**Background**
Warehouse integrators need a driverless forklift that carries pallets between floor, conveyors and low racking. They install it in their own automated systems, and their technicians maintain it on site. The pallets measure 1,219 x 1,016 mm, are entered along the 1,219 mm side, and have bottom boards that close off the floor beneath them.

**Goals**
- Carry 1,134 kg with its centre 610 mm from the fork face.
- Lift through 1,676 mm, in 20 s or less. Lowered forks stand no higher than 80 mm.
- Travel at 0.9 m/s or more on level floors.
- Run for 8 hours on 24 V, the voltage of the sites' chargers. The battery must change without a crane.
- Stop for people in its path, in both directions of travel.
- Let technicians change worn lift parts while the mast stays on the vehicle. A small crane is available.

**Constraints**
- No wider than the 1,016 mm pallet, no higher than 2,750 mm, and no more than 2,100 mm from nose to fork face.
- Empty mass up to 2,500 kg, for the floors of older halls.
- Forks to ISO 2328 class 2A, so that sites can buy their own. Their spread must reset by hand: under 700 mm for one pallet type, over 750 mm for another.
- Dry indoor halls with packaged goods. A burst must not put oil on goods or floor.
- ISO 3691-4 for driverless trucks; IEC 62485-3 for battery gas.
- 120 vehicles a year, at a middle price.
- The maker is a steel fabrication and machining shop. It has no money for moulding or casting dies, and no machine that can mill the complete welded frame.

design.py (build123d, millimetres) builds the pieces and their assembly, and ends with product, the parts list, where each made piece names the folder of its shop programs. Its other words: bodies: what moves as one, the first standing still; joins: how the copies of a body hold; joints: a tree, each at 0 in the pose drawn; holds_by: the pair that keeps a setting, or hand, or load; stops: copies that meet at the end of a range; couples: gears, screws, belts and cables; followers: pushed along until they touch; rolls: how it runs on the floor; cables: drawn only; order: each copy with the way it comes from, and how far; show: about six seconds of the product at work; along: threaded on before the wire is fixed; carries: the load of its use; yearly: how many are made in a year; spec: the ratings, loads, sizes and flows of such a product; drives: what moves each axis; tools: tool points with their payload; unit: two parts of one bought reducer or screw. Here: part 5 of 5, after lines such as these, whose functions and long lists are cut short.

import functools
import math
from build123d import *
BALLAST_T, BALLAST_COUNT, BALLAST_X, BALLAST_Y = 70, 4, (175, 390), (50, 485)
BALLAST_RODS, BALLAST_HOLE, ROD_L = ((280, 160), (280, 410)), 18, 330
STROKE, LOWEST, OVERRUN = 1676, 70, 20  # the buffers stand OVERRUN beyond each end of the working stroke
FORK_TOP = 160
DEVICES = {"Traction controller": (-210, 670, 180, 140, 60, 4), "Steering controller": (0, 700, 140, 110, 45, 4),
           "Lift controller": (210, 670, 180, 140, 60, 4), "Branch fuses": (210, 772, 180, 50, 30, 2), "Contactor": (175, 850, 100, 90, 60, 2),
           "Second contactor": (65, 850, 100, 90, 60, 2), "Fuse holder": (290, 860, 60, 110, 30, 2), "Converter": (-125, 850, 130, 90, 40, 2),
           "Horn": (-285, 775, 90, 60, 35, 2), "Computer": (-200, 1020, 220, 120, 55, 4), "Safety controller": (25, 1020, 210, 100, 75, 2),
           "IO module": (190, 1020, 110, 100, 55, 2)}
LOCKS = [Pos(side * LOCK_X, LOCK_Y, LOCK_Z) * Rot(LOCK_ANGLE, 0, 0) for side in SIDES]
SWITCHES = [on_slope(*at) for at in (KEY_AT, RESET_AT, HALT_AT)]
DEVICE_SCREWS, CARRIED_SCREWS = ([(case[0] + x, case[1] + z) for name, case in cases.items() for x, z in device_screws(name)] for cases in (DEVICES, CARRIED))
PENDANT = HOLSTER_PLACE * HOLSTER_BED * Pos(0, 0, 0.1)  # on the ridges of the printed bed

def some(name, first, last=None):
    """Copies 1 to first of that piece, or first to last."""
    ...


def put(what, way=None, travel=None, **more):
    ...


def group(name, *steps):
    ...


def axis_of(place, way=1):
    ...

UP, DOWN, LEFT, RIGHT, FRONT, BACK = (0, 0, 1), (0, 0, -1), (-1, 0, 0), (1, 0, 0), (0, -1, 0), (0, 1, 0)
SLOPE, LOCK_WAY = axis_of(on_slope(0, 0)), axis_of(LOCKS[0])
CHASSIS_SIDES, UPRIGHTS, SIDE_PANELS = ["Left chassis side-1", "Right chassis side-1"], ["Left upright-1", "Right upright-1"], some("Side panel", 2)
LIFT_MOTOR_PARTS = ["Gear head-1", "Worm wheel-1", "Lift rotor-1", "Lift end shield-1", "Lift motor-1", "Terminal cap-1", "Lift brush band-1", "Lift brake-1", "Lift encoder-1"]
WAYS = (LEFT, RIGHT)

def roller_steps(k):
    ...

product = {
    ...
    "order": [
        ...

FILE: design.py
        group("steering drive", put(["Steering gearbox-1", "Steering shaft-1", "Steering motor-1", "Steering rotor-1"]), put("Pinion key-1", RIGHT, 20), put("Steering plate-1", DOWN, 70),
              put(some("Steering screw", 4), DOWN, 40), put("Pinion-1", DOWN, 50), put("Pinion circlip-1", DOWN, 20), put(some("Proximity sensor", 2), UP, 40), put(some("Sensor nut", 2), UP, 70)),
        put("@steering drive", path=[[0, 0, 60], [0, -400, 0]]), put(some("Pillar washer", 4), UP, 20), put(some("Pillar screw", 4), UP, 110),
        *[put([f"Nose ballast-{k}", f"Nose ballast-{k + BALLAST_COUNT}"], path=[[0, 0, 10], [0, -550, 0]]) for k in range(1, BALLAST_COUNT + 1)],
        put(some("Ballast rod", 4), UP, ROD_L + 5), put(some("Ballast washer", 4), UP, 50), put(some("Ballast nut", 4), UP, 50),
        group("scanner", put(["Scanner-1", "Scanner hood-1"]), put("Scanner hanger-1", BACK, 80), put(some("Scanner screw", 4), BACK, 30)),
        put("@scanner", FRONT, 200), put(some("Hanger screw", 2), UP, 50),
        put(["Upper scanner panel-1", "Lower scanner panel-1"], FRONT, 40), put(some("Panel screw", 4), FRONT, 40),
        group("backplate", put("Backplate-1"), put(["Contactor-2" if name == "Second contactor" else f"{name}-1" for name in DEVICES], FRONT, 30), put(some("Device screw", len(DEVICE_SCREWS)), FRONT, 100),
              put(some("Standoff", 4), FRONT, 30), put("Interface board-1", FRONT, 30), put(some("Board screw", 4), FRONT, 30),
              put("Cable post-1", FRONT, 30), put("Post screw-1", BACK, 30), put("Loop clip-1", FRONT, 30), put("Clip screw-13", FRONT, 30)),
        put("@backplate", UP, 700), put(some("Backplate screw", 4), FRONT, 40),
        put(["Fan grille-1", "Fan mat-1", "Fan-1"], LEFT, 70), put(["Vent grille-1", "Vent mat-1"], RIGHT, 40), put(some("Vent screw", 4), LEFT, 30), put(some("Vent screw", 5, 8), RIGHT, 30),
        put("Isolator knob-1", RIGHT, 40), put("Isolator-1", LEFT, 40),
        put(some("Buffer", 2), UP, 40),
        group("pallet sensor", put("Pallet bracket-1"), put("Pallet sensor-1", RIGHT, 30), put(some("Pallet sensor screw", 2), LEFT, 30)),
        group("carriage", put("Back plate-1"), put(some("Carriage bar", 2), BACK, 50), put(some("End bar", 2), BACK, 60), put(some("Cheek", 2), FRONT, 150), put("Nut shelf-1", FRONT, 40),
              put(some("Gusset", 2), FRONT, 120), *[step for k in range(1, 5) for step in roller_steps(k)], put("Proximity sensor-7", UP, 70), put("Sensor nut-7", UP, 40),
              put("Distributor-1", BACK, 50), put("@pallet sensor", BACK, 70), put(some("Carriage device screw", 4), BACK, 80), put("Chain end-1", FRONT, 40), put(some("Chain screw", 3, 4), FRONT, 30)),
        group("foot", put("Foot housing-1"), put(["Foot bearing inner ring-1", "Foot bearing outer ring-1"], UP, 40), put("Bore circlip-1", UP, 20)),
        group("screw", put(["Ball screw-1", "Ball nut-1", "Catch nut-1"]), put("Nut plate-1", UP, 2100), put(some("Nut screw", 8), DOWN, 150), put("Sphere washer-1", UP, 2100), put("Sphere seat-1", UP, 2100),
              put("@foot", DOWN, 50), put("Foot circlip-1", DOWN, 30)),

        group("head", put("Top plate-1"), put(["Top beam-1", "Sensor lug-1"], DOWN, 30),
              put("Thrust housing-1", UP, 70), put("Thrust seal-1", DOWN, 20), put(some("Housing screw", 4), UP, 80), put(["Taper cup-1", "Taper cone-1"], UP, 110), put(["Taper cup-2", "Taper cone-2"], UP, 100),
              put("Beam bush-1", FRONT, 40), put(some("Proximity sensor", 5, 6), BACK, 60), put(some("Sensor nut", 10, 11), BACK, 40), put(some("Sensor nut", 5, 6), FRONT, 30), put(some("Buffer", 3, 4), DOWN, 40)),
        group("lift", put("@carriage"), put("@screw", DOWN, 2450), put(some("Guide pin", 2), UP, 100), put("@head", UP, 300), put("Thrust sleeve-1", UP, 130), put("Screw locknut-1", UP, 130)),
        *[group(f"rear scanner {k}", put([f"Scanner-{k + 1}", f"Scanner hood-{k + 1}"]), put(f"Scanner stand-{k}", FRONT, 30), put(some("Scanner screw", 4 * k + 1, 4 * k + 4), FRONT, 30)) for k in (1, 2)],
        group("mast", put(UPRIGHTS), put(some("Tie arm", 6), FRONT, 130), put([*some("Mounting tie", 2), "Middle tie-1"], FRONT, 50), put("Chain post-1", UP, 60),
              put("Foot tie-1", DOWN, 30), put(some("Foot tie screw", 4), FRONT, 70), *[put(f"@rear scanner {k}", path=[[0, 0, 20], [0, 250, 0]]) for k in (1, 2)], put(some("Stand screw", 4), UP, 30),
              put("Energy chain-1", BACK, 40), put(some("Chain screw", 2), BACK, 30),
              put("Switch plate-1", FRONT, 30), put(some("Switch plate screw", 2), FRONT, 30), put(some("Proximity sensor", 3, 4), FRONT, 40), put(some("Sensor nut", 8, 9), BACK, 30), put(some("Sensor nut", 3, 4), FRONT, 70),
              put(some("Thin clip", 4) + some("Thick clip", 4), FRONT, 30), put([*some("Clip screw", 4), *some("Clip screw", 7, 10), "Earth screw-1"], FRONT, 30)),
        put("@mast", UP, 1200), put(some("Mast screw", 8), FRONT, 60),
        # the lift goes into the standing mast from above, by the head's two eyes, and comes out the same way for a roller, a shim, the nut or a bearing
        put("@lift", UP, 2450), put(some("Head pin", 2), FRONT, 50), put(some("Head screw", 4), FRONT, 50), put(some("Foot screw", 4), path=[[0, 0, 50], [0, 250, 0]]),
        put("Thrust shim-1", UP, 130), put("Screw key-1", RIGHT, 20), put(LIFT_MOTOR_PARTS, UP, 150), put(some("Gear head screw", 4), UP, 40),
        put(some("Thin clip", 5, 6) + some("Thick clip", 5, 6), FRONT, 30), put(some("Clip screw", 5, 6) + some("Clip screw", 11, 12), FRONT, 30),
        *[put([f"Entry frame-{k}", f"{name} lead seal-1"], BACK, 30) for k, name in enumerate(("Sensor", "Motor", "Battery"), 1)], put(some("Entry screw", 12), BACK, 40),
        *[step for k in (1, 2) for step in (put(f"Fork-{k}", WAYS[k - 1], 260), put(f"Fork pin-{k}", UP, 70), put(f"Photocell-{k}", BACK, 80))], put(some("Photocell screw", 4), UP, 30), put(some("Fork stop", 2), UP, 40),
        put(some("Runner", 4), UP, 40), put(some("Pad washer", 8), UP, 30), put(some("Runner screw", 8), UP, 50), put(some("Front guide", 2), BACK, 30), put(some("Pad washer", 9, 12), BACK, 30), put(some("Front guide screw", 4), BACK, 40),
        put(some("Rear guide", 2), FRONT, 30), put(some("Pad washer", 13, 16), FRONT, 50), put(some("Rear guide screw", 4), FRONT, 100), put("Battery stop-1", UP, 40), put(some("Stop screw", 2), UP, 40),
        put("Battery plug-1", FRONT, 40), put(some("Plug screw", 2), FRONT, 60), put(["Plunger body-1", "Plunger ball-1"], LEFT, 40), put(["Battery-1", "Battery cells-1"], RIGHT, 820),
        put("Latch rest-1", RIGHT, 50), put("Latch bar-1", RIGHT, 50), put("Latch screw-1", RIGHT, 50),
        put("Deck gasket-1", UP, 30), put("Deck-1", UP, 300), put(some("Deck screw", 8), UP, 30),
        group("nose", put("Nose cover-1"), put(some("Cover hook", 2), BACK, 40), put(some("Cover lock", 2), LOCK_WAY, 60),
              put(some("Lock nut", 2), axis_of(LOCKS[0], -1), 50), put(some("Lock cam", 2), axis_of(LOCKS[0], -1), 20)),
        put("@nose", path=[[0, 0, 25], [0, -350, 0]]),
        group("console", put("Console-1"), put(some("Legend disc", 2), SLOPE, 20), put([*some("Stop button", 2), "Key switch-1", "Reset button-1", "Halt button-1"], SLOPE, 40),
              put(some("Contact block", 5), axis_of(SWITCHES[0], -1), 40), put(["Lamp-1", "Lamp lens-1"], UP, 40), put(["Lamp-2", "Lamp lens-2"], UP, 40),
              put([*some("Aerial", 2), "Pendant socket-1"], UP, 40), put(some("Panel nut", 5), DOWN, 30), put("Holster-1", SLOPE, 30), put(some("Holster screw", 2), SLOPE, 70),
              put(some("Holster nut", 2), axis_of(SWITCHES[0], -1), 20)),
        put("@console", SLOPE, 120), put(some("Console screw", 4)[::2], SLOPE, 30), put(some("Console screw", 4)[1::2], UP, 30),
        put(["Pendant-1", "Pendant keypad-1"], axis_of(PENDANT), 60),
    ],
    "show": [{"move": {"lift": LOWEST - FORK_TOP, "steering": 45}, "seconds": 0.8}, {"move": {"steering": 0}, "seconds": 0.6}, {"move": {"roll": -800}, "seconds": 1.2},
             {"move": {"lift": LOWEST + STROKE - FORK_TOP}, "seconds": 1.8}, {"move": {"roll": 0}, "seconds": 1.2}, {"move": {"lift": 0, "steering": -60}, "seconds": 1.4}, {"move": {"steering": 0}, "seconds": 0.5}],
}
